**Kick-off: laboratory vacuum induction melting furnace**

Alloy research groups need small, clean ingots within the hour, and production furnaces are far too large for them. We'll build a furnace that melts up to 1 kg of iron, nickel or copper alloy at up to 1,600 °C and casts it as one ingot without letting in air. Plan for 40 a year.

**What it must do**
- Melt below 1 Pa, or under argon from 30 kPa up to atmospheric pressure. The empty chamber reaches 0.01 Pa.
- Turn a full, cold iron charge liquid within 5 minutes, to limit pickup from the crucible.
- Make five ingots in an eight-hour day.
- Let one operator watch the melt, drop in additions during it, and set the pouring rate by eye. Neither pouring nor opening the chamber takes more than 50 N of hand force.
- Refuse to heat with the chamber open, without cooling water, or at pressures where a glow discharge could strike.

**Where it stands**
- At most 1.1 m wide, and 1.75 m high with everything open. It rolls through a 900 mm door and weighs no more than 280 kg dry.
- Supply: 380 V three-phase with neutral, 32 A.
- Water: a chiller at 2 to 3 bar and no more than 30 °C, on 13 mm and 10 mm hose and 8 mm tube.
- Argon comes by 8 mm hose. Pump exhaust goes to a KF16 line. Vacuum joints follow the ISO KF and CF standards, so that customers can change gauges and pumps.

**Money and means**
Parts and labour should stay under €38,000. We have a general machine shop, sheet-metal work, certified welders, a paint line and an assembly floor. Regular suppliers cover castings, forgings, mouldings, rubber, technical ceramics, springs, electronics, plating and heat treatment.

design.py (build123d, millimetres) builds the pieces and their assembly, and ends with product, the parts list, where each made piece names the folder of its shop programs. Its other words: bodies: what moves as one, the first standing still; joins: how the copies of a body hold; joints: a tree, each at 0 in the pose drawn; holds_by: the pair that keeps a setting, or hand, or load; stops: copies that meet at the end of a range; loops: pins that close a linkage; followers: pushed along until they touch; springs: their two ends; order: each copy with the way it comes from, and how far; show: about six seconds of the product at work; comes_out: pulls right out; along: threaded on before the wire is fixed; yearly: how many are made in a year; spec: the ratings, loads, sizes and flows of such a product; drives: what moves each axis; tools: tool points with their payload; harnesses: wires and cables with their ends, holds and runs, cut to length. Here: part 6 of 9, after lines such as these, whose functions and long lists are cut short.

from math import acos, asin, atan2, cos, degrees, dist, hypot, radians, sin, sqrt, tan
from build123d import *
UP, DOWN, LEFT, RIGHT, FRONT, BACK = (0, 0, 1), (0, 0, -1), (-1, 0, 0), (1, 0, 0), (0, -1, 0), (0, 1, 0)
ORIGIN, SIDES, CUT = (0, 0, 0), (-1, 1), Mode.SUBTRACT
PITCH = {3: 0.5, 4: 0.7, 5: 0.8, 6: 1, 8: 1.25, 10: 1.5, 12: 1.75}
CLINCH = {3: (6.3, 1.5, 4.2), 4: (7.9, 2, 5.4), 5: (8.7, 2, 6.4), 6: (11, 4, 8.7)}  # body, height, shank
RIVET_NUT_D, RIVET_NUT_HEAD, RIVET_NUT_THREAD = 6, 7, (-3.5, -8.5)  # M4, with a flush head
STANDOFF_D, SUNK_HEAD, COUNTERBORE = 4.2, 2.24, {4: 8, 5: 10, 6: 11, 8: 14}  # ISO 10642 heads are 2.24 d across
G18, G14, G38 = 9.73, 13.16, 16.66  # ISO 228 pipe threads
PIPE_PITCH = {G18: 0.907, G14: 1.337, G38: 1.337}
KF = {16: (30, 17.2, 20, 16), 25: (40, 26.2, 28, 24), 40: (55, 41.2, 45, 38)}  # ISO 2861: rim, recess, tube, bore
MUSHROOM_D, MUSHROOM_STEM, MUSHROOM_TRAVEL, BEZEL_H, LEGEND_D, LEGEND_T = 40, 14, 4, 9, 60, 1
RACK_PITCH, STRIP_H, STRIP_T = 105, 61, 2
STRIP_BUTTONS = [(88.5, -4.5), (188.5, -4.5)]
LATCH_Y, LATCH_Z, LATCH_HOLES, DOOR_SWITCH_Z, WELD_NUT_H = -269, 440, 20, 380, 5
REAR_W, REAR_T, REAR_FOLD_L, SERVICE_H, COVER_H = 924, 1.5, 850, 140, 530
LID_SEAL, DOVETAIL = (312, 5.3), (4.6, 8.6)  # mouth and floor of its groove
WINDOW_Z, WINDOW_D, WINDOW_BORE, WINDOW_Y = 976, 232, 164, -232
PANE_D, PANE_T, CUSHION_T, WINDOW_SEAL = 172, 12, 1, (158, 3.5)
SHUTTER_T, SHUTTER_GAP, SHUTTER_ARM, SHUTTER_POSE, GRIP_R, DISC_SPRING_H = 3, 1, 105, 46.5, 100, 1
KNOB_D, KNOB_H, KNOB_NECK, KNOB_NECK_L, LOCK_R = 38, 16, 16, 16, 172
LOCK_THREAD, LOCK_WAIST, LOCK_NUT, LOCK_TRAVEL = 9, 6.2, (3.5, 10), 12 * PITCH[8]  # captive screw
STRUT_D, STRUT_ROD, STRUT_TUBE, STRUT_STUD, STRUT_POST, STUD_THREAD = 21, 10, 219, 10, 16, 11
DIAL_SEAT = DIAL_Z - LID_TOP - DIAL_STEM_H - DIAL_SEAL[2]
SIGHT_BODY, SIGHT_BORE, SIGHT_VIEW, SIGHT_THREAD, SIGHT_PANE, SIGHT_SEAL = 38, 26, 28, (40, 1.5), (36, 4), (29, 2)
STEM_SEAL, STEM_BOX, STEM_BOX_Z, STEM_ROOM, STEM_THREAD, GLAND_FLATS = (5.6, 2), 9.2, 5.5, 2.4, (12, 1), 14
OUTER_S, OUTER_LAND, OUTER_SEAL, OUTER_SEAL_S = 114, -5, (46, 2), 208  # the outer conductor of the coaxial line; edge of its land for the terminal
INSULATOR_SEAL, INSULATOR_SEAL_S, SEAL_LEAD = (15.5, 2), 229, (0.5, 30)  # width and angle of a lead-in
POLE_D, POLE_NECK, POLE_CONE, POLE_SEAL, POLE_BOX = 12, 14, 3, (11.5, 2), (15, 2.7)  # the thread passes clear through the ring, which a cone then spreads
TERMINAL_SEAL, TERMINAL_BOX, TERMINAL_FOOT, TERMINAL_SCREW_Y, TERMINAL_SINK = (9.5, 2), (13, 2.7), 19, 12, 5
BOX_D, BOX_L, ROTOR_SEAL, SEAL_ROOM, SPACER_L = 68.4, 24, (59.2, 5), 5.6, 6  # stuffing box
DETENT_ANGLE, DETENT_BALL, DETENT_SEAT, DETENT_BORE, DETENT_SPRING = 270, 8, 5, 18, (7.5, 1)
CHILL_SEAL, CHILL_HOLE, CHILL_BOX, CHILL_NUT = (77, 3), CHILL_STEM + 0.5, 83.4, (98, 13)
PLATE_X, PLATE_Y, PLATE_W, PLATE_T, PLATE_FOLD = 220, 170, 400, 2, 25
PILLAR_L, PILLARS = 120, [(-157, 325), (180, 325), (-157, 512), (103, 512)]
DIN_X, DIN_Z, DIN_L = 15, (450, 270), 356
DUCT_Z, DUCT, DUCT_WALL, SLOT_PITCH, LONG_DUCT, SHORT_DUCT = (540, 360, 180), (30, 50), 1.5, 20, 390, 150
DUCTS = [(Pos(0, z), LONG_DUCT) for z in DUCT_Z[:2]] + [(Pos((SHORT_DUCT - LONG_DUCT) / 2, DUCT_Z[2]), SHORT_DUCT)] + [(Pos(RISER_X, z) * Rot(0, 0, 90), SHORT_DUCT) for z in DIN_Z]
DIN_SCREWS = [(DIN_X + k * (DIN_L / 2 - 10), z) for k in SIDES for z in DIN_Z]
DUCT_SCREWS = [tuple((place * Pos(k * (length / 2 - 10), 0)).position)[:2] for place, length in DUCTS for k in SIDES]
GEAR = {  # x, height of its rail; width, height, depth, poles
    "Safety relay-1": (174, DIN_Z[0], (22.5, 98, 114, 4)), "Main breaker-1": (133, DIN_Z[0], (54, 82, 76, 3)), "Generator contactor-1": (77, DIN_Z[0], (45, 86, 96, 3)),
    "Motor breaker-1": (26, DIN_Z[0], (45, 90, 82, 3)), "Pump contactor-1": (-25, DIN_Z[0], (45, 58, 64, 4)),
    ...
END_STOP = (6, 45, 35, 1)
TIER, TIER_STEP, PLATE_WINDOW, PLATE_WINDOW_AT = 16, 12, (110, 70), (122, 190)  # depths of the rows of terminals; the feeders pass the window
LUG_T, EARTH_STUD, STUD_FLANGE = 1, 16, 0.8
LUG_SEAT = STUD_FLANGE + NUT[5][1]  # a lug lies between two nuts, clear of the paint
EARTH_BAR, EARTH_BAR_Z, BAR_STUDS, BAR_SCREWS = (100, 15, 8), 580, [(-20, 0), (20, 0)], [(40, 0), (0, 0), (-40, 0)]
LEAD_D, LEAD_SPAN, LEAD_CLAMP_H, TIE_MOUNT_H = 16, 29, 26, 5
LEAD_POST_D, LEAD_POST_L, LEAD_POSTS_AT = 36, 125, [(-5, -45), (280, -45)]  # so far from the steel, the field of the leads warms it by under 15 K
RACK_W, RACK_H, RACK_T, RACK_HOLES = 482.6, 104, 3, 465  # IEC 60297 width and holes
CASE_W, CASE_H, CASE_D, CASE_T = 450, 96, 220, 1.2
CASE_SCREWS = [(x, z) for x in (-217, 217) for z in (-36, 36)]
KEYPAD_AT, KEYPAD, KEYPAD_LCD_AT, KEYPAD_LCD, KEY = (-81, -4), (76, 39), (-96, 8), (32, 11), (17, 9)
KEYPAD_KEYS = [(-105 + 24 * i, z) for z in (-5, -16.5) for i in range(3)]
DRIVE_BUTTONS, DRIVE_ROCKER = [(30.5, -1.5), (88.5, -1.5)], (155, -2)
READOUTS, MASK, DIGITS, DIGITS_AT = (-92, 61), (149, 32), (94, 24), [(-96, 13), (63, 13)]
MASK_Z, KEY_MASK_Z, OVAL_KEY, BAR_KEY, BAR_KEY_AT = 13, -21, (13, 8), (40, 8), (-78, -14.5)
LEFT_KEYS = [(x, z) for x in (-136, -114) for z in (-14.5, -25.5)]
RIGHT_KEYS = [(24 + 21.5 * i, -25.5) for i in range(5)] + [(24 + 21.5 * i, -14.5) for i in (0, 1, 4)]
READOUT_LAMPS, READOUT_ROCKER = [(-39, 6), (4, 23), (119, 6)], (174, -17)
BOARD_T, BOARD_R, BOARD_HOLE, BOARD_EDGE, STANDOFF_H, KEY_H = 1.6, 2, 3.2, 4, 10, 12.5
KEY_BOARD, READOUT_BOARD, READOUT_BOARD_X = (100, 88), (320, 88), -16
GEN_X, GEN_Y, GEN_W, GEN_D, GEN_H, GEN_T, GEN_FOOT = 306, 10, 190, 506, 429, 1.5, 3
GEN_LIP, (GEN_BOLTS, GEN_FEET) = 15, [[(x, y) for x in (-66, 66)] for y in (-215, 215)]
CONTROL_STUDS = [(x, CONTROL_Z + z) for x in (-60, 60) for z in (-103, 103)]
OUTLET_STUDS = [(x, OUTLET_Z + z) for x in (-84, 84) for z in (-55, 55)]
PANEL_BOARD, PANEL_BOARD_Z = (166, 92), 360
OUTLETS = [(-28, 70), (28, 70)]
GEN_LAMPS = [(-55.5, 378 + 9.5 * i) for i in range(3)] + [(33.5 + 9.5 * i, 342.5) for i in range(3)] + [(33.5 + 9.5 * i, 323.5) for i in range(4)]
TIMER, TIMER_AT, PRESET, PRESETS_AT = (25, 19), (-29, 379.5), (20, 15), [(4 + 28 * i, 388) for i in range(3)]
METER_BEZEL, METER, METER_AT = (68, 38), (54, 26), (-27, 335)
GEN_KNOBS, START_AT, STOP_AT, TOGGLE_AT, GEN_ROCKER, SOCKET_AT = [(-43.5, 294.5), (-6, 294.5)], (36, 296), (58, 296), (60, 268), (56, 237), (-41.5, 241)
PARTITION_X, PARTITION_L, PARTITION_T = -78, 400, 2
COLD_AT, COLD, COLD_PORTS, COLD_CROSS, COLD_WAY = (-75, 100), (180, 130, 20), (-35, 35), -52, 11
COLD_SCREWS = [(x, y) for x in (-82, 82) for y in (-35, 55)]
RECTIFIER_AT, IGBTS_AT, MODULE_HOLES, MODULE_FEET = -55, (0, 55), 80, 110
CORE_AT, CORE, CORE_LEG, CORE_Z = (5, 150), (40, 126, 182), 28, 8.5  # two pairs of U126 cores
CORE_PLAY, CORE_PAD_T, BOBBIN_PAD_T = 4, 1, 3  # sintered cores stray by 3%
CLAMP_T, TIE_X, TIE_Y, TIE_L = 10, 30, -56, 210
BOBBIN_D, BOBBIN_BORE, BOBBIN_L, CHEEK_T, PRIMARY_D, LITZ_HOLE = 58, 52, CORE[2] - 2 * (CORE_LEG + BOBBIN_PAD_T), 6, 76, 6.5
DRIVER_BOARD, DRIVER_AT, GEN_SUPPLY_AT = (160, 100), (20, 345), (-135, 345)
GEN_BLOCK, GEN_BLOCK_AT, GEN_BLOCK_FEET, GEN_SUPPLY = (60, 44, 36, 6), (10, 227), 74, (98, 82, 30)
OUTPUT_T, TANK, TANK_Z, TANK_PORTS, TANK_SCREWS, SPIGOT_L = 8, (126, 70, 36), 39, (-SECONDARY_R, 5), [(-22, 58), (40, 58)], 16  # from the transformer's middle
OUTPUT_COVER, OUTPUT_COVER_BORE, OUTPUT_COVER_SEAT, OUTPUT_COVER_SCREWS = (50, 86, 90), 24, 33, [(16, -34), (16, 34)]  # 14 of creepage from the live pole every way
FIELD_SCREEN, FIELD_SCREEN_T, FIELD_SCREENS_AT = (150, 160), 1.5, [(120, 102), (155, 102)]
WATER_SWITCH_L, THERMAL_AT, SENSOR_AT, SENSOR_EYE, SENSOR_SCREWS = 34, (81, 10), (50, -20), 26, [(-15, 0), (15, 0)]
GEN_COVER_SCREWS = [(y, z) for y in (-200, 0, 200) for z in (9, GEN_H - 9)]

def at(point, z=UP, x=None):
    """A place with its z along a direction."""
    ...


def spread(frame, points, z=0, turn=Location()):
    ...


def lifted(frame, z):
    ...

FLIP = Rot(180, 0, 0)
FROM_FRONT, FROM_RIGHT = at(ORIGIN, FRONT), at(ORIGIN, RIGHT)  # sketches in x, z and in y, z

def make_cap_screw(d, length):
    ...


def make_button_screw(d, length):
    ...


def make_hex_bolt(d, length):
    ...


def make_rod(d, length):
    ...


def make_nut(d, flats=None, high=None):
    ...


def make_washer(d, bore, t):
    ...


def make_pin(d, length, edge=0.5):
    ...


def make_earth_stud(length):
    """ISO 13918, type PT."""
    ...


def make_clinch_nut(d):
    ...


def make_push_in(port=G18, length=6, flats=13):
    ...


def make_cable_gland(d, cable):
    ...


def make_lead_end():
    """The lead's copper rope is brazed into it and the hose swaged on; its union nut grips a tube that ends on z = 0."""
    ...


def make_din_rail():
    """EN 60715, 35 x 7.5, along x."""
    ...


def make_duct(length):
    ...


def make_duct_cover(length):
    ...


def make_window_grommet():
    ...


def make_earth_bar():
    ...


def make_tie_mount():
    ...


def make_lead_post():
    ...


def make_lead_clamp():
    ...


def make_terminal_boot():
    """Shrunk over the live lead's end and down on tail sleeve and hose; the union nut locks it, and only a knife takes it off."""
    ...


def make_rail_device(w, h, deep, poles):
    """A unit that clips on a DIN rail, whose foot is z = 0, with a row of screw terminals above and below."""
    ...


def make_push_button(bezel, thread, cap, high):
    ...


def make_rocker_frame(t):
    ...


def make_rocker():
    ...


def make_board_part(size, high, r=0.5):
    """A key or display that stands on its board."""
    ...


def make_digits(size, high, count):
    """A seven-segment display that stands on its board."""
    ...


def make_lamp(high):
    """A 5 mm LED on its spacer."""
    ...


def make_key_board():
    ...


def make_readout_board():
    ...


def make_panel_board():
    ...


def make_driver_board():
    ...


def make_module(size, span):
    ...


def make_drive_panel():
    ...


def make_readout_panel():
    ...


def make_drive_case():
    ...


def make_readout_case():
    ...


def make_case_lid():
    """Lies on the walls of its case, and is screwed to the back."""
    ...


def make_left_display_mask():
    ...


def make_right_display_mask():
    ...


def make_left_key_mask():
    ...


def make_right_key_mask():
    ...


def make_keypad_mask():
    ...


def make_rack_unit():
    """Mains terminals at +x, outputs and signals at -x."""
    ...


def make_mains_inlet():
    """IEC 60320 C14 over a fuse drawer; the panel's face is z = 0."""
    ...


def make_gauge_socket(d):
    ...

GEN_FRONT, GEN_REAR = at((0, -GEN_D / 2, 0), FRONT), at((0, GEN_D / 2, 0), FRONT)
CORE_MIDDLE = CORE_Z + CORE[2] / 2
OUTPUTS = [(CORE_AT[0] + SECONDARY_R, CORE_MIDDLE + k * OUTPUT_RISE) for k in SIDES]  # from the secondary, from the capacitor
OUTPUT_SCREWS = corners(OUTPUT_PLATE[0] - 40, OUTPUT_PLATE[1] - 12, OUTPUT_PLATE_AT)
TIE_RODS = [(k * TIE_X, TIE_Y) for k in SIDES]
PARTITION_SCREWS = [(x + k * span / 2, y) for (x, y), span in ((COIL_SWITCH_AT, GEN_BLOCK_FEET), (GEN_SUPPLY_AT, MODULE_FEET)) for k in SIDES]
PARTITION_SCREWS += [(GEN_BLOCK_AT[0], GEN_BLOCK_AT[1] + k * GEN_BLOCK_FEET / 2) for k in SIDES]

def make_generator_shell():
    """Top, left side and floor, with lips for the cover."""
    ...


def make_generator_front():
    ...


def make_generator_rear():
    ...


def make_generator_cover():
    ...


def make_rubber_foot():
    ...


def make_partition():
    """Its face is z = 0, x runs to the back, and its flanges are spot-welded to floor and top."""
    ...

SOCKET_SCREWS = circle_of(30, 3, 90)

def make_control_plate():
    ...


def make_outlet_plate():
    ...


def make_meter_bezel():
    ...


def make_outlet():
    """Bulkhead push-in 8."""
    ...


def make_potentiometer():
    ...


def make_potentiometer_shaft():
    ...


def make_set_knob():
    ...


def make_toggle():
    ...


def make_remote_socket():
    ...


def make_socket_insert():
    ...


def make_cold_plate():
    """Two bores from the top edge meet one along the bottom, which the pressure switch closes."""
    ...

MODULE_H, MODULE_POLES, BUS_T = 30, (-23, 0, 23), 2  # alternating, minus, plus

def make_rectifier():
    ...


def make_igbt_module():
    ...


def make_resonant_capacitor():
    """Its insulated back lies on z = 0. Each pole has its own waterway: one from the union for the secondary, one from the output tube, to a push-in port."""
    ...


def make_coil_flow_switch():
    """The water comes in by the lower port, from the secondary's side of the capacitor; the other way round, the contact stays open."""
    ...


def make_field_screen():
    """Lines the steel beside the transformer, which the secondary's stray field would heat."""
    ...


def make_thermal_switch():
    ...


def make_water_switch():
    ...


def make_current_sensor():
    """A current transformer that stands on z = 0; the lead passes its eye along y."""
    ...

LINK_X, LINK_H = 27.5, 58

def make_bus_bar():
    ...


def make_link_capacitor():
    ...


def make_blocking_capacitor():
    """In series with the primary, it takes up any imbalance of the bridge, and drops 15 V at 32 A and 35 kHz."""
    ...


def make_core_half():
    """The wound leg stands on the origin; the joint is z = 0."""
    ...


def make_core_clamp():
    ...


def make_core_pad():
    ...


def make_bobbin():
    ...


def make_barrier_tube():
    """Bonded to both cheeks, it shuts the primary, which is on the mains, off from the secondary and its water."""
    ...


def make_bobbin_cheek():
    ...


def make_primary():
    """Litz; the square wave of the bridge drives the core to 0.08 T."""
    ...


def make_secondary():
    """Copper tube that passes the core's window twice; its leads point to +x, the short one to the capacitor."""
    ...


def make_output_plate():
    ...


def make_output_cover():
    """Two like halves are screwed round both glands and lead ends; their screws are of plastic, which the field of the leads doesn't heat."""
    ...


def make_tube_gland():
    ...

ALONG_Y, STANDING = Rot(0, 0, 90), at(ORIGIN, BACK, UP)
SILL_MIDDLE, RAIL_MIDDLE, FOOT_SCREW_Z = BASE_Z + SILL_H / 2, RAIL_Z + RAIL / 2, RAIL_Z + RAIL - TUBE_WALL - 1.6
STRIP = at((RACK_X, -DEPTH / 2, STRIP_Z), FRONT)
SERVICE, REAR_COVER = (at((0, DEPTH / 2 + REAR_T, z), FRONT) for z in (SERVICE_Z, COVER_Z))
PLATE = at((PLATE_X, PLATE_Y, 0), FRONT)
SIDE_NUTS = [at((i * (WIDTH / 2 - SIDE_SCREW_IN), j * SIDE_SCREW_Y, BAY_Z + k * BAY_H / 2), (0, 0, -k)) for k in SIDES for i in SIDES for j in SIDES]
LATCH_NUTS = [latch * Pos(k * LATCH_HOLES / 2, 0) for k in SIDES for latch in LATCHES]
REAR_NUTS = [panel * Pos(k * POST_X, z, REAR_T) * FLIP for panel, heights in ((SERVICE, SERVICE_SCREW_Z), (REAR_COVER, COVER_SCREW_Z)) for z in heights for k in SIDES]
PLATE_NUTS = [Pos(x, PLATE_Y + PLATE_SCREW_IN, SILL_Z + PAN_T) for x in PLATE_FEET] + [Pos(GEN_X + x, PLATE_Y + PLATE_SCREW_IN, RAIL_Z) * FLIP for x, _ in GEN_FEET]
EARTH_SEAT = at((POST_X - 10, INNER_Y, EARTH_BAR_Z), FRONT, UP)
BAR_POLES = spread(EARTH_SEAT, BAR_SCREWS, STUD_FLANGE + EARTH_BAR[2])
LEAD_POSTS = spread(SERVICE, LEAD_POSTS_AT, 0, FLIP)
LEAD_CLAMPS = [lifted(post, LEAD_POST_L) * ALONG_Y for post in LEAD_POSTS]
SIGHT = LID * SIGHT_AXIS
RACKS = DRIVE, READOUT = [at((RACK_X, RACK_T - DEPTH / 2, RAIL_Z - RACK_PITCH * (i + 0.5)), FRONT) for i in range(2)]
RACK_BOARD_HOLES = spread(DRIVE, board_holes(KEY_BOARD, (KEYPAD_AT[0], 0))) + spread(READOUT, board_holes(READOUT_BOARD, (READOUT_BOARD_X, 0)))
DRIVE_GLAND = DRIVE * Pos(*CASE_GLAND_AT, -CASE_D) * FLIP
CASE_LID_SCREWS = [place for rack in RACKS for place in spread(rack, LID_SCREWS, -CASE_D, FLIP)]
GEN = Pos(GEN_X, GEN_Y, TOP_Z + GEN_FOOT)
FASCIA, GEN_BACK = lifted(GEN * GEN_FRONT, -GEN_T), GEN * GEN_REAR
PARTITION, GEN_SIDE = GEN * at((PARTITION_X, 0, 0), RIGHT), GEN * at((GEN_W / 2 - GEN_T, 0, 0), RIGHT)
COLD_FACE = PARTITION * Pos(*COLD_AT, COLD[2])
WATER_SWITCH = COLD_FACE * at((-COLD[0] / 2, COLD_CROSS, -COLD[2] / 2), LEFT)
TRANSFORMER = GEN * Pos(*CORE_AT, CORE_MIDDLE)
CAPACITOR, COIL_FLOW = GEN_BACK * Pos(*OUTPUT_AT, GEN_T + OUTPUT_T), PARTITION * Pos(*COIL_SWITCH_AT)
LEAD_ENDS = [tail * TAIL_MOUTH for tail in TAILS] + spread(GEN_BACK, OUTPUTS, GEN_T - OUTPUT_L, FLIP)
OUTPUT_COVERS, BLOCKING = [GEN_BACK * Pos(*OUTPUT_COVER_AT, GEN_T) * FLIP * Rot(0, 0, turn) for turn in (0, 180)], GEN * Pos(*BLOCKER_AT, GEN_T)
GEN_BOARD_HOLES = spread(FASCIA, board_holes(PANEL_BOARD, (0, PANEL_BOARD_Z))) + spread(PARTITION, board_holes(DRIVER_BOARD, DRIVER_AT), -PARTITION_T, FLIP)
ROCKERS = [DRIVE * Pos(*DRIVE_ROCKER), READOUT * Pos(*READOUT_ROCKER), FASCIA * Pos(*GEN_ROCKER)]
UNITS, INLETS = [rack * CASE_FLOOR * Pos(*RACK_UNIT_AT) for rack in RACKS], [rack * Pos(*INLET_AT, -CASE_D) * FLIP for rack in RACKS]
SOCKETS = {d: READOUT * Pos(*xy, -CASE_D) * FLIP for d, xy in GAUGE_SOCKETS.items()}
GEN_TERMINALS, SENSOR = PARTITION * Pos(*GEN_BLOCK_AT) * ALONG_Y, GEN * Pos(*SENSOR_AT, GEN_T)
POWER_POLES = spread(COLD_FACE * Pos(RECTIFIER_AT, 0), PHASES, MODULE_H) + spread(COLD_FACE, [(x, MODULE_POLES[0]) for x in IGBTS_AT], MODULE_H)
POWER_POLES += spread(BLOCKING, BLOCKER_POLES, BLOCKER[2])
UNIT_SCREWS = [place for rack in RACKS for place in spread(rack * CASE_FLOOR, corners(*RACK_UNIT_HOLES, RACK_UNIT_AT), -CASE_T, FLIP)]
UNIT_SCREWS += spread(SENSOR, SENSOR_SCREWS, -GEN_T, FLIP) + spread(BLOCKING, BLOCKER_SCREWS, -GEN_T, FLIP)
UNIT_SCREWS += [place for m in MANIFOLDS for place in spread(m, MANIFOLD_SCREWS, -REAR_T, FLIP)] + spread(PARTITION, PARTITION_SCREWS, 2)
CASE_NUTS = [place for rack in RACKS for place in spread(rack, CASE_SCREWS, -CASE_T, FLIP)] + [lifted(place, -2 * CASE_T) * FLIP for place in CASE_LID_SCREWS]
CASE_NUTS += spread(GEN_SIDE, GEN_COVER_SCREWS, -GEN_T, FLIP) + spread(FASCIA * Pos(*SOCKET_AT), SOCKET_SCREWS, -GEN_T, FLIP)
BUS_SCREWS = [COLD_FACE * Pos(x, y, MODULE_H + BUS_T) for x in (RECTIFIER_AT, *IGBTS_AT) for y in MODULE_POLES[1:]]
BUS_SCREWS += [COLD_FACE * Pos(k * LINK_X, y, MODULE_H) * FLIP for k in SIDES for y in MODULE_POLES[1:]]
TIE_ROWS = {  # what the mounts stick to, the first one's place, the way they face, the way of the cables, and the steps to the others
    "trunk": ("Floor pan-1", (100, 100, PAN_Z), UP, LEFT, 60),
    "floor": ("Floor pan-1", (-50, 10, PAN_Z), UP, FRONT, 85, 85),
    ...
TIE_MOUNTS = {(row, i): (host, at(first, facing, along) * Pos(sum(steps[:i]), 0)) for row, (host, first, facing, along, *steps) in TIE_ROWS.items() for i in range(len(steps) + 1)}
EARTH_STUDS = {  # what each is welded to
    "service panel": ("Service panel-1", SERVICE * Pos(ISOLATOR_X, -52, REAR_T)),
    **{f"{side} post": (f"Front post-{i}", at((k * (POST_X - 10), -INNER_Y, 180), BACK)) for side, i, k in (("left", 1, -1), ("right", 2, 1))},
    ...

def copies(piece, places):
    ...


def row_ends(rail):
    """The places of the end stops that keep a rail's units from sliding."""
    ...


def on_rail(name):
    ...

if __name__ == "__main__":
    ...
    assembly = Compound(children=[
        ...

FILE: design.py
        *copies(make_clinch_nut(4), spread(PLATE, DIN_SCREWS + DUCT_SCREWS + PILLARS, -PLATE_T, FLIP)),  # Rail nut
        *copies(make_din_rail(), [PLATE * Pos(DIN_X, z) for z in DIN_Z]),  # DIN rail
        *copies(make_duct(LONG_DUCT), [PLATE * place for place, _ in DUCTS[:2]]),  # Duct
        *copies(make_duct_cover(LONG_DUCT), [PLATE * place for place, _ in DUCTS[:2]]),  # Duct cover
        *copies(make_duct(SHORT_DUCT), [PLATE * place for place, _ in DUCTS[2:]]),  # Short duct
        *copies(make_duct_cover(SHORT_DUCT), [PLATE * place for place, _ in DUCTS[2:]]),  # Short duct cover
        PLATE * Pos(*PLATE_WINDOW_AT) * make_window_grommet(),  # Window grommet-1
        *copies(make_button_screw(4, 6), spread(PLATE, DIN_SCREWS, 1) + spread(PLATE, DUCT_SCREWS, DUCT_WALL)),  # Rail screw
        *copies(make_tie_mount(), [place for _, place in TIE_MOUNTS.values()]),  # Tie mount
        *copies(make_earth_stud(EARTH_STUD), [place for _, place in EARTH_STUDS.values()] + spread(EARTH_SEAT, BAR_STUDS)),  # Earth stud
        *copies(make_nut(5), [lifted(place, STUD_FLANGE) for _, place in EARTH_STUDS.values()]),  # Earth seat nut
        *copies(make_nut(5), [lifted(place, LUG_SEAT + LUG_T) for _, place in EARTH_STUDS.values()] + spread(EARTH_SEAT, BAR_STUDS, STUD_FLANGE + EARTH_BAR[2])),  # Earth nut
        lifted(EARTH_SEAT, STUD_FLANGE) * make_earth_bar(),  # Earth bar-1
        *copies(make_button_screw(5, 8), [lifted(pole, LUG_T) for pole in BAR_POLES]),  # Bar screw
        *copies(make_lead_post(), LEAD_POSTS),  # Lead post
        *copies(make_lead_clamp(), LEAD_CLAMPS),  # Lead clamp
        *copies(make_hex_bolt(8, 40), [lifted(clamp, LEAD_CLAMP_H) for clamp in LEAD_CLAMPS]),  # Lead clamp bolt
        *copies(make_hex_bolt(8, 16), spread(SERVICE, LEAD_POSTS_AT, REAR_T)),  # Lead post bolt
        on_rail("Safety relay-1"),  # Safety relay-1
        on_rail("Main breaker-1"),  # Main breaker-1
        on_rail("Generator contactor-1"),  # Generator contactor-1
        on_rail("Motor breaker-1"),  # Motor breaker-1
        on_rail("Pump contactor-1"),  # Pump contactor-1
        on_rail("Control breaker-1"),  # Control breaker-1
        on_rail("Control supply-1"),  # Control supply-1
        on_rail("Logic module-1"),  # Logic module-1
        on_rail("Control terminals-1"),  # Control terminals-1
        on_rail("Load terminals-1"),  # Load terminals-1
        on_rail("Mains terminals-1"),  # Mains terminals-1
        *copies(make_rail_device(*END_STOP), [place for rail in DIN_Z for place in row_ends(rail)]),  # End stop

        DRIVE * make_drive_panel(),  # Drive panel-1
        READOUT * make_readout_panel(),  # Readout panel-1
        DRIVE * make_drive_case(),  # Drive case-1
        READOUT * make_readout_case(),  # Readout case-1
        *copies(make_case_lid(), RACKS),  # Case lid
        *copies(make_button_screw(3, 6), CASE_LID_SCREWS + spread(GEN_SIDE, GEN_COVER_SCREWS, GEN_T)),  # Case lid screw
        *copies(make_clinch_nut(3), CASE_NUTS),  # Case nut
        *copies(make_button_screw(3, 8), [place for rack in RACKS for place in spread(rack, CASE_SCREWS, RACK_T)]),  # Case screw
        *copies(make_button_screw(5, 10), [rack * Pos(k * RACK_HOLES / 2, 0, RACK_T) for rack in RACKS for k in SIDES]),  # Rack screw
        UNITS[0] * make_rack_unit(),  # Pump converter-1
        DRIVE_GLAND * make_cable_gland(16, 7.5),  # Drive gland-1
        lifted(DRIVE_GLAND * FLIP, CASE_T) * make_nut(16, 20, 5),  # Drive gland nut-1
        UNITS[1] * make_rack_unit(),  # Gauge supply-1
        *copies(make_mains_inlet(), INLETS),  # Mains inlet
        SOCKETS[16] * make_gauge_socket(16),  # Pirani socket-1
        lifted(SOCKETS[16] * FLIP, CASE_T) * make_nut(16, 20, 5),  # Pirani socket nut-1
        SOCKETS[20] * make_gauge_socket(20),  # Ion socket-1
        lifted(SOCKETS[20] * FLIP, CASE_T) * make_nut(20, 26, 6),  # Ion socket nut-1
        SOCKETS[12] * make_gauge_socket(12),  # Collector socket-1
        lifted(SOCKETS[12] * FLIP, CASE_T) * make_nut(12, 15, 3),  # Collector socket nut-1
        *copies(make_button_screw(4, 8), UNIT_SCREWS),  # Unit screw
        *copies(make_washer(STANDOFF_D, 3, STANDOFF_H), [place * FLIP for place in RACK_BOARD_HOLES + GEN_BOARD_HOLES]),  # Standoff
        *copies(make_button_screw(3, 6), [lifted(place * FLIP, STANDOFF_H + BOARD_T) for place in RACK_BOARD_HOLES + GEN_BOARD_HOLES]),  # Board screw
        DRIVE * Pos(KEYPAD_AT[0], 0, -STANDOFF_H - BOARD_T) * make_key_board(),  # Key board-1
        DRIVE * Pos(*KEYPAD_AT) * make_keypad_mask(),  # Keypad mask-1
        DRIVE * Pos(*KEYPAD_LCD_AT, -STANDOFF_H) * make_board_part(KEYPAD_LCD, STANDOFF_H + 1),  # Speed display-1
        DRIVE * Pos(*KEYPAD_KEYS[0], -STANDOFF_H) * make_board_part(KEY, KEY_H, 1),  # Run key-1
        DRIVE * Pos(*KEYPAD_KEYS[3], -STANDOFF_H) * make_board_part(KEY, KEY_H, 1),  # Stop key-1
        DRIVE * Pos(*KEYPAD_KEYS[5], -STANDOFF_H) * make_board_part(KEY, KEY_H, 1),  # Enter key-1
        *copies(make_board_part(KEY, KEY_H, 1), spread(DRIVE, [KEYPAD_KEYS[i] for i in (1, 2, 4)], -STANDOFF_H)),  # Menu key
        *copies(make_push_button(19, 16, 13, 3), spread(DRIVE, DRIVE_BUTTONS) + spread(STRIP, STRIP_BUTTONS)),  # Lit button
        *copies(make_nut(16, 19, 3), spread(DRIVE, DRIVE_BUTTONS, -CASE_T, FLIP) + spread(STRIP, STRIP_BUTTONS, -STRIP_T, FLIP)),  # Lit button nut
        *copies(make_rocker_frame(CASE_T), ROCKERS[:2]),  # Rack switch frame
        ROCKERS[0] * make_rocker(),  # Drive rocker-1
        ROCKERS[1] * make_rocker(),  # Readout rocker-1
        READOUT * Pos(READOUT_BOARD_X, 0, -STANDOFF_H - BOARD_T) * make_readout_board(),  # Readout board-1
        READOUT * Pos(READOUTS[0], MASK_Z) * make_left_display_mask(),  # Left display mask-1
        READOUT * Pos(READOUTS[1], MASK_Z) * make_right_display_mask(),  # Right display mask-1
        READOUT * Pos(READOUTS[0], KEY_MASK_Z) * make_left_key_mask(),  # Left key mask-1
        READOUT * Pos(READOUTS[1], KEY_MASK_Z) * make_right_key_mask(),  # Right key mask-1
        *copies(make_digits(DIGITS, STANDOFF_H + 1, 5), spread(READOUT, DIGITS_AT, -STANDOFF_H)),  # Pressure display
        *copies(make_board_part(OVAL_KEY, KEY_H, 3.9), spread(READOUT, LEFT_KEYS + RIGHT_KEYS, -STANDOFF_H)),  # Oval key
        READOUT * Pos(*BAR_KEY_AT, -STANDOFF_H) * make_board_part(BAR_KEY, KEY_H, 3.9),  # Bar key-1
        *copies(make_lamp(KEY_H), spread(READOUT, READOUT_LAMPS, -STANDOFF_H)),  # Green lamp

        GEN * make_generator_shell(),  # Generator shell-1
        GEN * GEN_FRONT * make_generator_front(),  # Generator front-1
        GEN_BACK * make_generator_rear(),  # Generator rear-1
        PARTITION * make_partition(),  # Partition-1
        *copies(make_clinch_nut(4), spread(PARTITION * Pos(*COLD_AT), COLD_SCREWS, -PARTITION_T, FLIP) + spread(PARTITION, PARTITION_SCREWS, -PARTITION_T, FLIP)),  # Partition nut
        GEN_SIDE * make_generator_cover(),  # Generator cover-1
        *copies(make_rubber_foot(), spread(GEN, GEN_FEET)),  # Generator foot
        *copies(make_clinch_nut(6), spread(GEN, GEN_BOLTS, GEN_T)),  # Generator nut
        *copies(make_washer(17, 6.4, GEN_FOOT), spread(GEN, GEN_BOLTS, -GEN_FOOT)),  # Generator spacer
        *copies(make_cap_screw(6, 16), spread(Pos(GEN_X, GEN_Y), GEN_BOLTS, FOOT_SCREW_Z, FLIP)),  # Generator screw
        *copies(make_pin(3, 8, 0.2), spread(FASCIA, CONTROL_STUDS + OUTLET_STUDS, 0, FLIP)),  # Weld stud
        *copies(make_nut(3), spread(FASCIA, CONTROL_STUDS + OUTLET_STUDS, -GEN_T, FLIP)),  # Stud nut
        FASCIA * make_control_plate(),  # Control plate-1
        FASCIA * make_outlet_plate(),  # Outlet plate-1
        *copies(make_outlet(), spread(FASCIA, OUTLETS)),  # Outlet
        *copies(make_nut(14, 17, 4), spread(FASCIA, OUTLETS, -GEN_T, FLIP)),  # Outlet nut
        FASCIA * Pos(0, PANEL_BOARD_Z, -STANDOFF_H - BOARD_T) * make_panel_board(),  # Panel board-1
        *copies(make_lamp(KEY_H), spread(FASCIA, GEN_LAMPS, -STANDOFF_H)),  # Red lamp
        FASCIA * Pos(*TIMER_AT, -STANDOFF_H) * make_digits(TIMER, STANDOFF_H + 1, 2),  # Timer display-1
        *copies(make_digits(PRESET, STANDOFF_H + 1, 2), spread(FASCIA, PRESETS_AT, -STANDOFF_H)),  # Preset display
        FASCIA * Pos(*METER_AT, -STANDOFF_H) * make_board_part(METER, STANDOFF_H + 1),  # Current display-1
        FASCIA * Pos(*METER_AT) * make_meter_bezel(),  # Meter bezel-1
        *copies(make_potentiometer(), spread(FASCIA, GEN_KNOBS)),  # Potentiometer
        *copies(make_nut(7, 10, 2), spread(FASCIA, GEN_KNOBS)),  # Potentiometer nut
        *copies(make_potentiometer_shaft(), spread(FASCIA, GEN_KNOBS)),  # Potentiometer shaft
        *copies(make_set_knob(), spread(FASCIA, GEN_KNOBS)),  # Set knob
        FASCIA * Pos(*START_AT) * make_push_button(15, 12, 11, 8),  # Start button-1
        FASCIA * Pos(*STOP_AT) * make_push_button(15, 12, 11, 8),  # Stop button-1
        *copies(make_nut(12, 14, 2.5), spread(FASCIA, [START_AT, STOP_AT], -GEN_T, FLIP)),  # Button nut
        FASCIA * Pos(*TOGGLE_AT) * make_toggle(),  # Mode switch-1
        FASCIA * Pos(*TOGGLE_AT) * make_washer(13, 6, 2),  # Mode switch nut-1
        ROCKERS[2] * make_rocker_frame(GEN_T),  # Generator switch frame-1
        ROCKERS[2] * make_rocker(),  # Generator rocker-1
        FASCIA * Pos(*SOCKET_AT) * make_remote_socket(),  # Remote socket-1
        FASCIA * Pos(*SOCKET_AT, 1) * make_socket_insert(),  # Socket insert-1
        *copies(make_button_screw(3, 6), spread(FASCIA * Pos(*SOCKET_AT), SOCKET_SCREWS, 2)),  # Socket screw
        PARTITION * Pos(*COLD_AT) * make_cold_plate(),  # Cold plate-1
        WATER_SWITCH * make_water_switch(),  # Water switch-1
        *copies(make_push_in(G14, 8, 16), [COLD_FACE * at((x, COLD[1] / 2, -COLD[2] / 2), BACK) for x in COLD_PORTS]),  # Cold plate fitting
        *copies(make_cap_screw(4, 25), spread(COLD_FACE, COLD_SCREWS)),  # Cold plate screw
        COLD_FACE * Pos(RECTIFIER_AT, 0) * make_rectifier(),  # Rectifier-1
        *copies(make_igbt_module(), [COLD_FACE * Pos(x, 0) for x in IGBTS_AT]),  # IGBT module

        *copies(make_cap_screw(5, 16), [COLD_FACE * Pos(x, k * MODULE_HOLES / 2, 6) for x in (RECTIFIER_AT, *IGBTS_AT) for k in SIDES]),  # Module screw
        *copies(make_bus_bar(), [COLD_FACE * Pos(0, y, MODULE_H) for y in MODULE_POLES[1:]]),  # Bus bar
        *copies(make_button_screw(5, 10), BUS_SCREWS),  # Bus screw
        *copies(make_link_capacitor(), [COLD_FACE * Pos(k * LINK_X, 0, MODULE_H + BUS_T) for k in SIDES]),  # Link capacitor
        CAPACITOR * make_resonant_capacitor(),  # Resonant capacitor-1
        COIL_FLOW * make_coil_flow_switch(),  # Coil flow switch-1
        *copies(make_field_screen(), [PARTITION * Pos(*FIELD_SCREENS_AT[0]), GEN_SIDE * Pos(*FIELD_SCREENS_AT[1], -FIELD_SCREEN_T)]),  # Field screen
        PARTITION * Pos(*GEN_SUPPLY_AT) * make_module(GEN_SUPPLY, MODULE_FEET),  # Generator supply-1
        GEN_TERMINALS * make_module(GEN_BLOCK, GEN_BLOCK_FEET),  # Generator terminals-1
        *copies(make_button_screw(5, 10), [lifted(place, LUG_T) for place in POWER_POLES]),  # Pole screw
        COLD_FACE * Pos(*THERMAL_AT) * make_thermal_switch(),  # Thermal switch-1
        SENSOR * make_current_sensor(),  # Current sensor-1
        BLOCKING * make_blocking_capacitor(),  # Blocking capacitor-1
        PARTITION * Pos(*DRIVER_AT, STANDOFF_H - PARTITION_T) * make_driver_board(),  # Driver board-1
        *copies(make_core_half(), [TRANSFORMER * Rot(0, 180, 0), TRANSFORMER]),  # Core half
        *copies(make_core_clamp(), [TRANSFORMER * Rot(0, turn, 0) * Pos(0, 0, GEN_T - CORE_MIDDLE) for turn in (0, 180)]),  # Core clamp
        *copies(make_core_pad(), [TRANSFORMER * Rot(0, 180, 0), TRANSFORMER]),  # Core pad
        TRANSFORMER * make_bobbin(),  # Bobbin-1
        *copies(make_washer(BOBBIN_D + 2, BOBBIN_BORE - 2, BOBBIN_PAD_T), [lifted(TRANSFORMER, z) for z in (-BOBBIN_L / 2 - BOBBIN_PAD_T, BOBBIN_L / 2)]),  # Bobbin pad
        TRANSFORMER * make_barrier_tube(),  # Barrier tube-1
        *copies(make_bobbin_cheek(), [lifted(TRANSFORMER, z) for z in (-BOBBIN_L / 2, BOBBIN_L / 2 - CHEEK_T)]),  # Bobbin cheek
        TRANSFORMER * make_primary(),  # Primary-1
        TRANSFORMER * ALONG_Y * make_secondary(),  # Secondary-1
        *copies(make_clinch_nut(5), spread(GEN * Pos(*CORE_AT), TIE_RODS, 0, FLIP)),  # Tie nut
        *copies(make_rod(5, TIE_L), spread(GEN * Pos(*CORE_AT), TIE_RODS, TIE_L - CLINCH[5][1])),  # Tie rod
        *copies(make_nut(5), spread(GEN * Pos(*CORE_AT), TIE_RODS, 2 * CORE_MIDDLE - GEN_T)),  # Core nut
        lifted(GEN_BACK, GEN_T) * make_output_plate(),  # Output plate-1
        *copies(make_button_screw(4, 10), spread(GEN_BACK, OUTPUT_SCREWS, 0, FLIP) + spread(CAPACITOR, TANK_SCREWS, -OUTPUT_T / 2, FLIP)),  # Output screw
        *copies(make_tube_gland(), spread(GEN_BACK, OUTPUTS, GEN_T, FLIP)),  # Tube gland
        *copies(make_lead_end(), LEAD_ENDS),  # Lead end
        LEAD_ENDS[1] * make_terminal_boot(),  # Terminal boot-1
        *copies(make_output_cover(), OUTPUT_COVERS),  # Output cover
        *copies(make_cap_screw(5, 40), [place for half in OUTPUT_COVERS for place in spread(half, OUTPUT_COVER_SCREWS, OUTPUT_COVER_SEAT)]),  # Output cover screw
    ])


# ---- Product
def many(name, last, first=1):
    return [f"{name}-{i}" for i in range(first, last + 1)]


def of_earth_bar(name):
    return many(name, len(EARTH_STUDS) + len(BAR_STUDS), len(EARTH_STUDS) + 1)


def made(material, finish, *names):
    return {name: {"folder": name.lower().replace(" ", "_"), "material": material, "finish": finish} for name in names}


def standard(size, *names, **more):
    return {name: {"bought": size, **more} for name in names}


def bought(what, finish, grams, *threads, material=None):
    return {"bought": what, "finish": finish, "grams": grams, **({"material": material} if material else {}), **({"threads": list(threads)} if threads else {})}


def point(place, local=ORIGIN):
    return [round(v, 3) for v in (place * Pos(local)).position]


def way(place, local=UP):
    return [round(v, 5) for v in (place * Pos(local)).position - place.position]


def thread(d, z0, z1, pitch=None, xy=(0, 0), on=Location(), male=True):
    return {"male": male, "d": d, "pitch": pitch or PIPE_PITCH.get(d) or PITCH[d], "from": point(on, (*xy, z0)), "to": point(on, (*xy, z1))}


def tapped(d, z0, z1, pitch=None, xy=(0, 0), on=Location()):
    return thread(d, z0, z1, pitch, xy, on, male=False)


def o_ring(size, *names, rubber="FKM"):
    return standard(f"ORING {size[0]:g}x{size[1]:g}", *names, material=f"rubber {rubber}")


def joined(how, first, *others):
    return [[other, first, how] for other in others]


def paired(how, firsts, seconds):
    return [[a, b, how] for a, b in zip(firsts, seconds)]


def put(names, source=None, travel=60, **more):
    return {"put": [names] if isinstance(names, str) else list(names), **({"from": list(source), "travel": travel} if source else {}), **more}


def each(names, source, travel=60):
    return [put(name, source, travel) for name in names]


def both(name, travel=60, first=1):
    """A pair that comes from the left and from the right."""
    return [put(f"{name}-{first}", LEFT, travel), put(f"{name}-{first + 1}", RIGHT, travel)]


def clamped(size, i, place, *onward):
    """The halves of a clamp ring close from both sides."""
    return [put(f"KF{size} {half}-{i}", path=[way(place, (0, k * (KF[size][0] / 2 + 1), 0)), *onward]) for half, k in zip(CLAMP_HALVES, SIDES)]


def group(name, *steps):
    return {"group": name, "steps": list(steps)}


def earthed(*names):
    return [put(f"Earth {part}-{i}", way(place), 20) for i, (name, (_, place)) in enumerate(EARTH_STUDS.items(), 1) if name in names for part in EARTH_PARTS]


def rivet_nuts(facing):
    return put([f"{name}-{i}" for name, (places, _) in RIVETED.items() for i, place in enumerate(places, 1) if way(place) == list(facing)], facing, 20)


def tie_mounts(*hosts, travel=20, onward=()):
    return [put([f"Tie mount-{i}" for i, (name, _) in enumerate(TIE_MOUNTS, 1) if name == row], path=[[travel * v for v in facing], *onward])
            for row, (host, _, facing, *_) in TIE_ROWS.items() if host in hosts]


def hinge(name, on, moves, place, axis=UP, **more):
    return {"name": name, "type": "hinge", "on": on, "moves": moves, "at": point(place), "axis": way(place, axis), **more}


def stop(joint, value, *between):
    return {"joint": joint, "at": value, "between": list(between)}


BLUE, PALE, SLATE, STEEL, BRIGHT, BLACK = "#3f4784 paint", "#e2e2e0 paint", "#62668c paint", "stainless steel", "polished stainless steel", "black plastic"
S304 = "stainless steel 304"
CASTOR = "swivel castor 65 with solid polyamide wheel and pedal brake, stem M12, 150 kg"
STRUT = "gas spring 21/10 with ball sockets, 100 N, stroke 155"
DIAL_GAUGE = "compound pressure gauge 63, -0.1 to 0.15 MPa, G1/4"
GATE_VALVE = "gate valve CF160 with self-locking 24 V 20 W screw actuator and end switches"
MOLECULAR_PUMP = "turbomolecular pump 600 L/s, CF160, KF25 outlet with a gauge port, water-cooled, motor 48 V 300 W, 36000 rpm"
VANE_PUMP = "two-stage rotary vane pump 1.1 L/s with anti-suckback valve, motor 380 V 370 W, 1400 rpm"
CLAW, CLAMP_HALVES = "double claw clamp ISO-K, M8", ("clamp jaw", "clamp")
GAS_VALVE = "vacuum ball valve KF16 to hose 8"
FAN_UNIT = "fan 120 x 25 with guard and brushless motor 24 V 6 W, 2800 rpm"
ISOLATOR = "red and yellow lockable handle with spindle for a main switch, hole 22"
EMERGENCY_STOP = "emergency stop button 40, hole 22, latching, pull to release, two break contacts, 24 V"
RACK_SWITCH, GEN_SWITCH = "rocker switch 2-pole 250 V 10 A, snap-in", "lit rocker switch 2-pole 250 V 16 A, snap-in"
POTENTIOMETER, REMOTE = "potentiometer 10k 2 W, bush M7", "flanged 4-pin socket for the chiller's flow contact and a foot switch"
SHUTTER_REACH = hypot(SHUTTER_ARM, SHUTTER_ARM)
SHUTTER_OPEN = round(degrees(acos((SHUTTER_ARM ** 2 + SHUTTER_REACH ** 2 - (WINDOW_D + KNOB_NECK) ** 2 / 4) / (2 * SHUTTER_ARM * SHUTTER_REACH))) - 315 + SHUTTER_POSE, 1)
LOCK_TURN, KNOB_TURN = -360 * LOCK_TRAVEL / PITCH[8], 152
KF25_PAIRS = [("Feeder stub-1", "Hopper cone-1"), ("Gauge stub-1", "Thermal gauge-1"), ("Gauge stub-2", "Ionisation gauge-1"),
              ("Molecular pump case-1", "Foreline bellows-1"), ("Foreline bellows-1", "Foreline valve-1"), ("Vane pump case-1", "Foreline valve-1"),
              ("Gauge stub-3", "Vacuum switch-1"), ("Gauge stub-4", "Roughing hose-1"), ("Foreline valve-1", "Roughing valve-1"), ("Roughing valve-1", "Roughing hose-1"),
              ("Molecular pump case-1", "Foreline switch-1")]
KF16_PAIRS = [("Gas stub-1", "Gas valve body-1"), ("Gas stub-2", "Relief valve-1"), ("Gas stub-3", "Gas valve body-2"), ("Vane pump case-1", "Mist filter-1")]
UPPER_GEAR, LOWER_GEAR = ([name for name, (_, z, _) in GEAR.items() if z == rail] for rail in DIN_Z)
KEY_BOARD_PARTS = ["Speed display-1", "Run key-1", "Stop key-1", "Enter key-1", *many("Menu key", 3)]
READOUT_PARTS = [*many("Pressure display", 2), *many("Oval key", 12), "Bar key-1", *many("Green lamp", 3)]
PANEL_PARTS = [*many("Red lamp", 10), "Timer display-1", *many("Preset display", 3), "Current display-1"]
READOUT_MASKS = ["Left display mask-1", "Right display mask-1", "Left key mask-1", "Right key mask-1"]
DOORS, EARTH_PARTS = ((1, "left"), (2, "right")), ("stud", "seat nut", "nut")
RIVETED = {  # rivet nuts: their places, and what each is set in
    "Side nut": (SIDE_NUTS, [f"Side {tube}-{i}" for tube in ("sill", "rail") for i in (1, 1, 2, 2)]), "Latch nut": (LATCH_NUTS, ["Upright-1"] * 8),
    "Plate nut": (PLATE_NUTS + REAR_NUTS, ["Floor pan-1"] * 2 + many("Generator bearer", 2) + many("Rear post", 2) * 5),
}
SIGHT_WAY, OUT_BACK, OUT_FRONT, OUT_UP = way(SIGHT), [0, 650, 0], [0, -650, 0], [0, 0, 350]

PIECES = {
    **made("mild steel S235", BLUE, "Front sill", "Rear sill", "Side sill", "Gusset", "Floor bearer", "Front post", "Rear post", "Upright", "Front rail", "Rear rail", "Side rail",
           "Chamber bearer", "Generator bearer", "Rack bar"),
    **made("steel DC01", BLUE, "Floor pan", "Button strip", "Worktop"),
    **made("steel DC01", PALE, "Side panel", "Left door", "Right door", "Rear cover", "Service panel", "Case lid", "Generator shell", "Generator front", "Generator rear", "Partition", "Generator cover"),
    **made("steel DC01", SLATE, "Control plate", "Outlet plate"),
    **made("steel DC01", "#d0cecb paint", "Drive case"),
    **made("steel DC01", "#8c9688 paint", "Readout case"),
    **made("aluminium 5052-H32", "#ecebe8 paint", "Drive panel", "Readout panel"),
    **made("galvanised steel DX51D", "zinc steel", "Switch plate", "Gear cover"),
    **made("aluminium 1050-H14", "aluminium", "Field screen"),
    **made(S304, STEEL, "Chamber floor", "Shell", "Baffle", "Divider", "Jacket", "Top flange", "Water boss", "Pump neck", "Pump flange", "Window neck", "Window flange", "Port sleeve",
           "Hinge fork", "Strut post", "Splash screen", "Lid", "Hinge knuckle", "Hinge pin", "Sight body", "Sight cap", "Gland", "Cradle", "Feeder stem", "Feeder plug", "Door pivot", "Door stay",
           "Lid shield", "Shield spacer", "Detent spring"),
    **made(S304, BRIGHT, "Window ring", "Shutter", "Shutter grip", "Shutter pivot", "Clamp knob", "Lid knob", "Lid handle", "Dial stem", "Hopper cone", "Hopper barrel", "Hopper rim", "Hopper cap",
           "Stem gland", "Tilt lever"),
    **made("PTFE", "white plastic", "Pane cushion", "Sight cushion", "Thrust washer"),
    **made("PEEK", "#b8a688 plastic", "Insulator", "Seal plate"),
    **made("bronze CuSn12", "bronze", "Rotor", "Seal spacer"),
    **made("aluminium 6061-T6", "#1c1c1c paint", "Tilt hub"),
    **made("aluminium 6061-T6", "aluminium", "Manifold", "Cold plate"),
    **made("phenolic laminate", BLACK, "Terminal guard", "Feeder knob"),
    **made("copper", "copper", "Conductor", "Terminal", "Earthed terminal", "Outer conductor", "Terminal plug", "Lead tail", "Coil", "Chill plate", "Chill plug", "Ingot mould", "Bus bar", "Secondary"),
    **made(S304, STEEL, "Splash kerb"),
    **made("brass CW617N", "brass", "Water stub"),
    **made("ceramic machinable", "white ceramic", "Base pad", "Lead comb", "Side comb", "Retainer"),
    **made("ceramic Al2O3", "white ceramic", "Crucible"),
    **made("refractory brick ceramic", "#d8cdb4 ceramic", "Refractory jacket", "Pouring cup"),
    **made("acrylic", "#1f242b plastic", "Keypad mask", "Left display mask", "Right display mask", "Left key mask", "Right key mask", "Meter bezel"),
    **made("FR4", "green plastic", "Key board", "Readout board", "Panel board", "Driver board"),
    **made("phenolic laminate", "brown plastic", "Core clamp", "Bobbin", "Bobbin cheek", "Barrier tube", "Output plate"),
    **made("copper winding", "copper", "Primary"),
    **made(S304, STEEL, "Splash hood", "Hood post", "Tie lug"),
    **made("brass CW617N", "brass", "Earth bar"),
    **made("steel DC01", PALE, "Right side panel"),
    **made(S304, STEEL, "Stay pin"),
    **made("PEEK", "#b8a688 plastic", "Filler screw"),
    **made("phenolic laminate", "brown plastic", "Output cover"),

    **standard("ISO7380 M4x6", "Rail screw", finish="zinc steel"),
    **standard("ISO7380 M4x8", "Unit screw", finish="zinc steel"),
    **standard("ISO7380 M4x10", "Side screw", "Rear screw", "Output screw", "Fan screw", finish="zinc steel"),
    **standard("ISO7380 M4x12", "Latch screw", "Plate screw", finish="zinc steel"),
    **standard("ISO7380 M3x6", "Case lid screw", "Board screw", "Socket screw", finish="zinc steel"),
    **standard("ISO7380 M3x8", "Case screw", finish="zinc steel"),
    **standard("ISO7380 M5x8", "Bar screw", finish="zinc steel"),
    **standard("ISO7380 M5x10", "Rack screw", "Bus screw", "Pole screw", finish="zinc steel"),
    **standard("ISO4762 M3x12", "Interlock screw", finish=STEEL, material=S304),
    **standard("ISO4762 M4x16", "Comb screw", finish=STEEL, material=S304),
    **standard("ISO4762 M4x25", "Cold plate screw"),
    **standard("ISO4762 M5x16", "Window screw", "Pad screw", "Module screw", finish=STEEL, material=S304),
    **standard("ISO4762 M5x25", "Gland screw", finish=STEEL, material=S304),
    **standard(f"ROD M5x{TIE_L}", "Tie rod", finish=STEEL, material=S304),
    **standard("ISO4762 M6x14", "Foot screw"),
    **standard("ISO4762 M6x16", "Generator screw"),
    **standard("ISO4762 M5x8", "Chamber earth screw", finish=STEEL, material=S304),
    **standard("ISO7089 M5", "Chamber earth washer", finish=STEEL, material=S304),
    **standard(f"BALL {DETENT_BALL}", "Detent ball", finish=STEEL, material="stainless steel 440C"),
    **standard("ISO4762 M5x10", "Hub earth screw", finish=STEEL, material=S304),
    **standard("ISO4762 M5x35", "Terminal screw", finish=STEEL, material=S304),
    **standard("ISO4762 M6x30", "Bond screw", finish=STEEL, material=S304),
    **standard("ISO4017 M8x35", "Flange bolt", finish=STEEL, material=S304),
    **standard("ISO4017 M8x16", "Lead post bolt"),
    **standard("ISO4026 M6x16", "Hub screw", finish="blackened steel"),
    **standard("ISO4026 M8x25", "Key screw", finish="blackened steel"),
    **standard("ISO4026 M4x6", "Guard screw", finish="blackened steel"),
    **standard("ISO10642 M3x10", "Grip screw", finish=STEEL, material=S304),
    **standard("ISO4032 M8", "Claw nut", finish=BRIGHT, material=S304),
    **standard("ISO7040 M6", "Mount nut", "Stay pin nut"),
    **standard("ISO4035 M6", "Shutter nut", finish=STEEL, material=S304),
    **standard("ISO4032 M5", "Core nut", "Earth seat nut", "Earth nut", finish=STEEL, material=S304),
    **standard("ISO4032 M3", "Stud nut"),
    **standard("STUD M5x12", "Stay stud"),
    **standard("ISO7040 M5", "Stay nut"),
    **standard("NYLON M5", "Stay washer"),
    **standard("ISO7089 M4", "Side shim"),
    **standard("ISO7089 M6", "Foot washer"),
    **standard("ISO2338 6x16", "Stop pin"),
    **standard("DIN6799 8", "Hinge clip"),
    **standard("DIN6799 5", "Stem clip", finish=STEEL, material=S304),
    **standard("CLINCH M6", "Generator nut"),
    **standard("CLINCH M5", "Tie nut"),
    **standard("CLINCH M4", "Rail nut", "Partition nut"),
    **standard("CLINCH M3", "Case nut"),
    **standard(f"STANDOFF M3x{STANDOFF_H}", "Standoff"),
    **standard(f"FOOT 20x{GEN_FOOT}", "Generator foot"),
    **o_ring(LID_SEAL, "Lid seal"), **o_ring(WINDOW_SEAL, "Window seal"), **o_ring(SIGHT_SEAL, "Sight seal"), **o_ring(ROTOR_SEAL, "Rotor seal"), **o_ring(CHILL_SEAL, "Chill seal", rubber="FFKM"),
    **o_ring(STEM_SEAL, "Stem seal"), **o_ring(INSULATOR_SEAL, "Insulator seal"), **o_ring(POLE_SEAL, "Conductor seal"), **o_ring(OUTER_SEAL, "Outer conductor seal"), **o_ring(TERMINAL_SEAL, "Terminal seal"),

    "Castor nut": bought("weld nut DIN 929 M12", BLUE, 15, tapped(12, 0, 10), material="mild steel S235"),
    "Castor stem": bought(CASTOR, "zinc steel", 90, thread(12, 0, 18)),
    "Castor fork": bought(CASTOR, "zinc steel", 220),
    "Castor wheel": bought(CASTOR, "black plastic", 110),
    "Door washer": bought("nylon washer 12 x 6.4 x 2", "white plastic", 0.2, material="PA6"),
    "Pivot nut": bought("weld nut DIN 929 M6", PALE, 3, tapped(6, 0, WELD_NUT_H), material="mild steel S235"),
    **{name: {**bought("knurled rivet nut M4, small countersunk head, hole 6", "zinc steel", 1.2, tapped(4, *RIVET_NUT_THREAD), material="mild steel S235"), "set": True} for name in RIVETED},
    **{name: bought("lock washer DIN 127 B6", "zinc steel", 0.9, material="spring steel") for name in ("Pivot washer", "Mount washer")},
    "Generator spacer": bought("washer DIN 7349 for M6, 17 x 3", "zinc steel", 4.6, material="mild steel S235"),
    "Door switch": bought("plunger interlock switch, 24 V 3 A", BLACK, 25),
    "Emergency stop body": bought(EMERGENCY_STOP, "yellow plastic", 25, thread(22, 0, -14, 1)),
    "Emergency stop head": bought(EMERGENCY_STOP, "red plastic", 12),
    "Emergency stop plate": bought(f"yellow backing plate {LEGEND_D} for hole 22", "yellow plastic", 3, material="ABS"),
    "Reset button": bought("push button 22, blue, 24 V", "blue plastic", 18, thread(22, 0, -14, 1)),
    "Side button nut": bought("panel nut M22 x 1", BLACK, 2, tapped(22, 0, 5, 1)),
    "Lid switch": bought("coded magnetic safety switch, two channels, assured off at 10 mm, 24 V 0.4 A", "grey plastic", 10),
    "Lid magnet": bought("coded actuator for a magnetic safety switch", "grey plastic", 12),
    "Push latch": bought("magnetic push-to-open latch, 30 N", BLACK, 20),
    "Grommet": bought("grommet for hole 20 in 3 mm sheet", "black rubber", 3, material="rubber EPDM"),
    "Gas stub": bought("weld stub KF16 x 51", STEEL, 55, material=S304),
    "Gauge stub": bought("weld stub KF25 x 40", STEEL, 65, material=S304),
    "Feeder stub": bought("weld stub KF25 x 80", STEEL, 115, material=S304),
    "Sight stub": bought("weld stub KF40 x 55", STEEL, 210, material=S304),
    "KF16 ring": bought("centring ring KF16 with FKM O-ring", "black rubber", 4, material="rubber FKM"),
    "KF25 ring": bought("centring ring KF25 with FKM O-ring", "black rubber", 7, material="rubber FKM"),
    "KF40 ring": bought("centring ring KF40 with FKM O-ring", "black rubber", 11, material="rubber FKM"),
    "Hopper ring": bought("centring ring ISO-K 63 with FKM O-ring", "black rubber", 25, material="rubber FKM"),
    **{f"KF{size} {half}": bought(f"hinged clamp ring KF{size}", STEEL, grams) for size, grams in ((16, 35), (25, 45), (40, 60)) for half in CLAMP_HALVES},
    "Claw bolt": bought(CLAW, BRIGHT, 45, thread(8, 10, 34)),
    "Claw sleeve": bought(CLAW, BRIGHT, 85),
    "Jacket elbow": bought("push-in elbow 8, G1/8", "nickel", 25, thread(G18, 0, -6)),
    "Branch fitting": bought("push-in fitting 8, G1/8", "nickel", 14, thread(G18, 0, -6)),
    "Cold plate fitting": bought("push-in fitting 8, G1/4", "nickel", 20, thread(G14, 0, -8)),
    "Window pane": bought(f"quartz window {PANE_D} x {PANE_T}", "clear", 613, material="quartz glass"),
    "Sight pane": bought("quartz window 36 x 4", "clear", 9, material="quartz glass"),
    "Shutter washer": bought("friction washer of resin-bonded lining, 21 x 8.2 x 1", "dark grey plastic", 0.5, material="phenolic laminate"),
    "Shutter spring": bought("disc spring washer DIN 2093 A16, 16 x 8.2 x 0.9, 1000 N", STEEL, 1.1),
    "Shield screw": bought("vented socket screw M4 x 16", STEEL, 2, thread(4, 0, -16), material=S304),
    "Cradle screw": bought("vented socket screw M5 x 14", STEEL, 3, thread(5, 0, -14), material=S304),
    "Coil sleeve": bought("braided silica fibre sleeving 8 x 0.4, 1000 C", "#f0ece0 cloth", 25, material="glass fibre cloth"),
    "Crucible felt": bought("alumina fibre felt 1.5, 1600 C, cut to fit", "#f0ece0 cloth", 4, material="ceramic fibre felt"),
    "Rim felt": bought("alumina fibre felt 20, 1600 C, cut to fit", "#f0ece0 cloth", 7, material="ceramic fibre felt"),
    "Crucible bed": bought("disc of alumina fibre board 64 x 10, 1800 C", "white ceramic", 14, material="ceramic fibre board"),
    "Union tape": bought("self-fusing silicone tape 0.5, three layers, 260 C", "#b5523c rubber", 6, material="silicone"),
    "Hinge bush": bought("flanged dry bush 10 x 12 x 12", "bronze", 4),
    "Foot ball stud": bought("stainless ball stud 10, M8, short neck", STEEL, 10, thread(8, -STRUT_STUD, -STRUT_STUD - 8)),
    "Lid ball stud": bought("stainless ball stud DIN 71803 10, M8", STEEL, 13, thread(8, -STRUT_STUD - 4, -STRUT_STUD - 12)),
    "Gas spring end": bought(STRUT, "chrome", 12),
    "Gas spring tube": bought(STRUT, "black paint", 185, material="mild steel S235"),
    "Gas spring rod": bought(STRUT, "chrome", 140),
    "Dial case": bought(DIAL_GAUGE, BRIGHT, 140, thread(G14, DIAL_SEAT, DIAL_SEAT + 11, on=FROM_FRONT)),
    "Dial seal": bought("self-centring bonded washer G1/4, stainless with an FKM lip", STEEL, 3, material=S304),
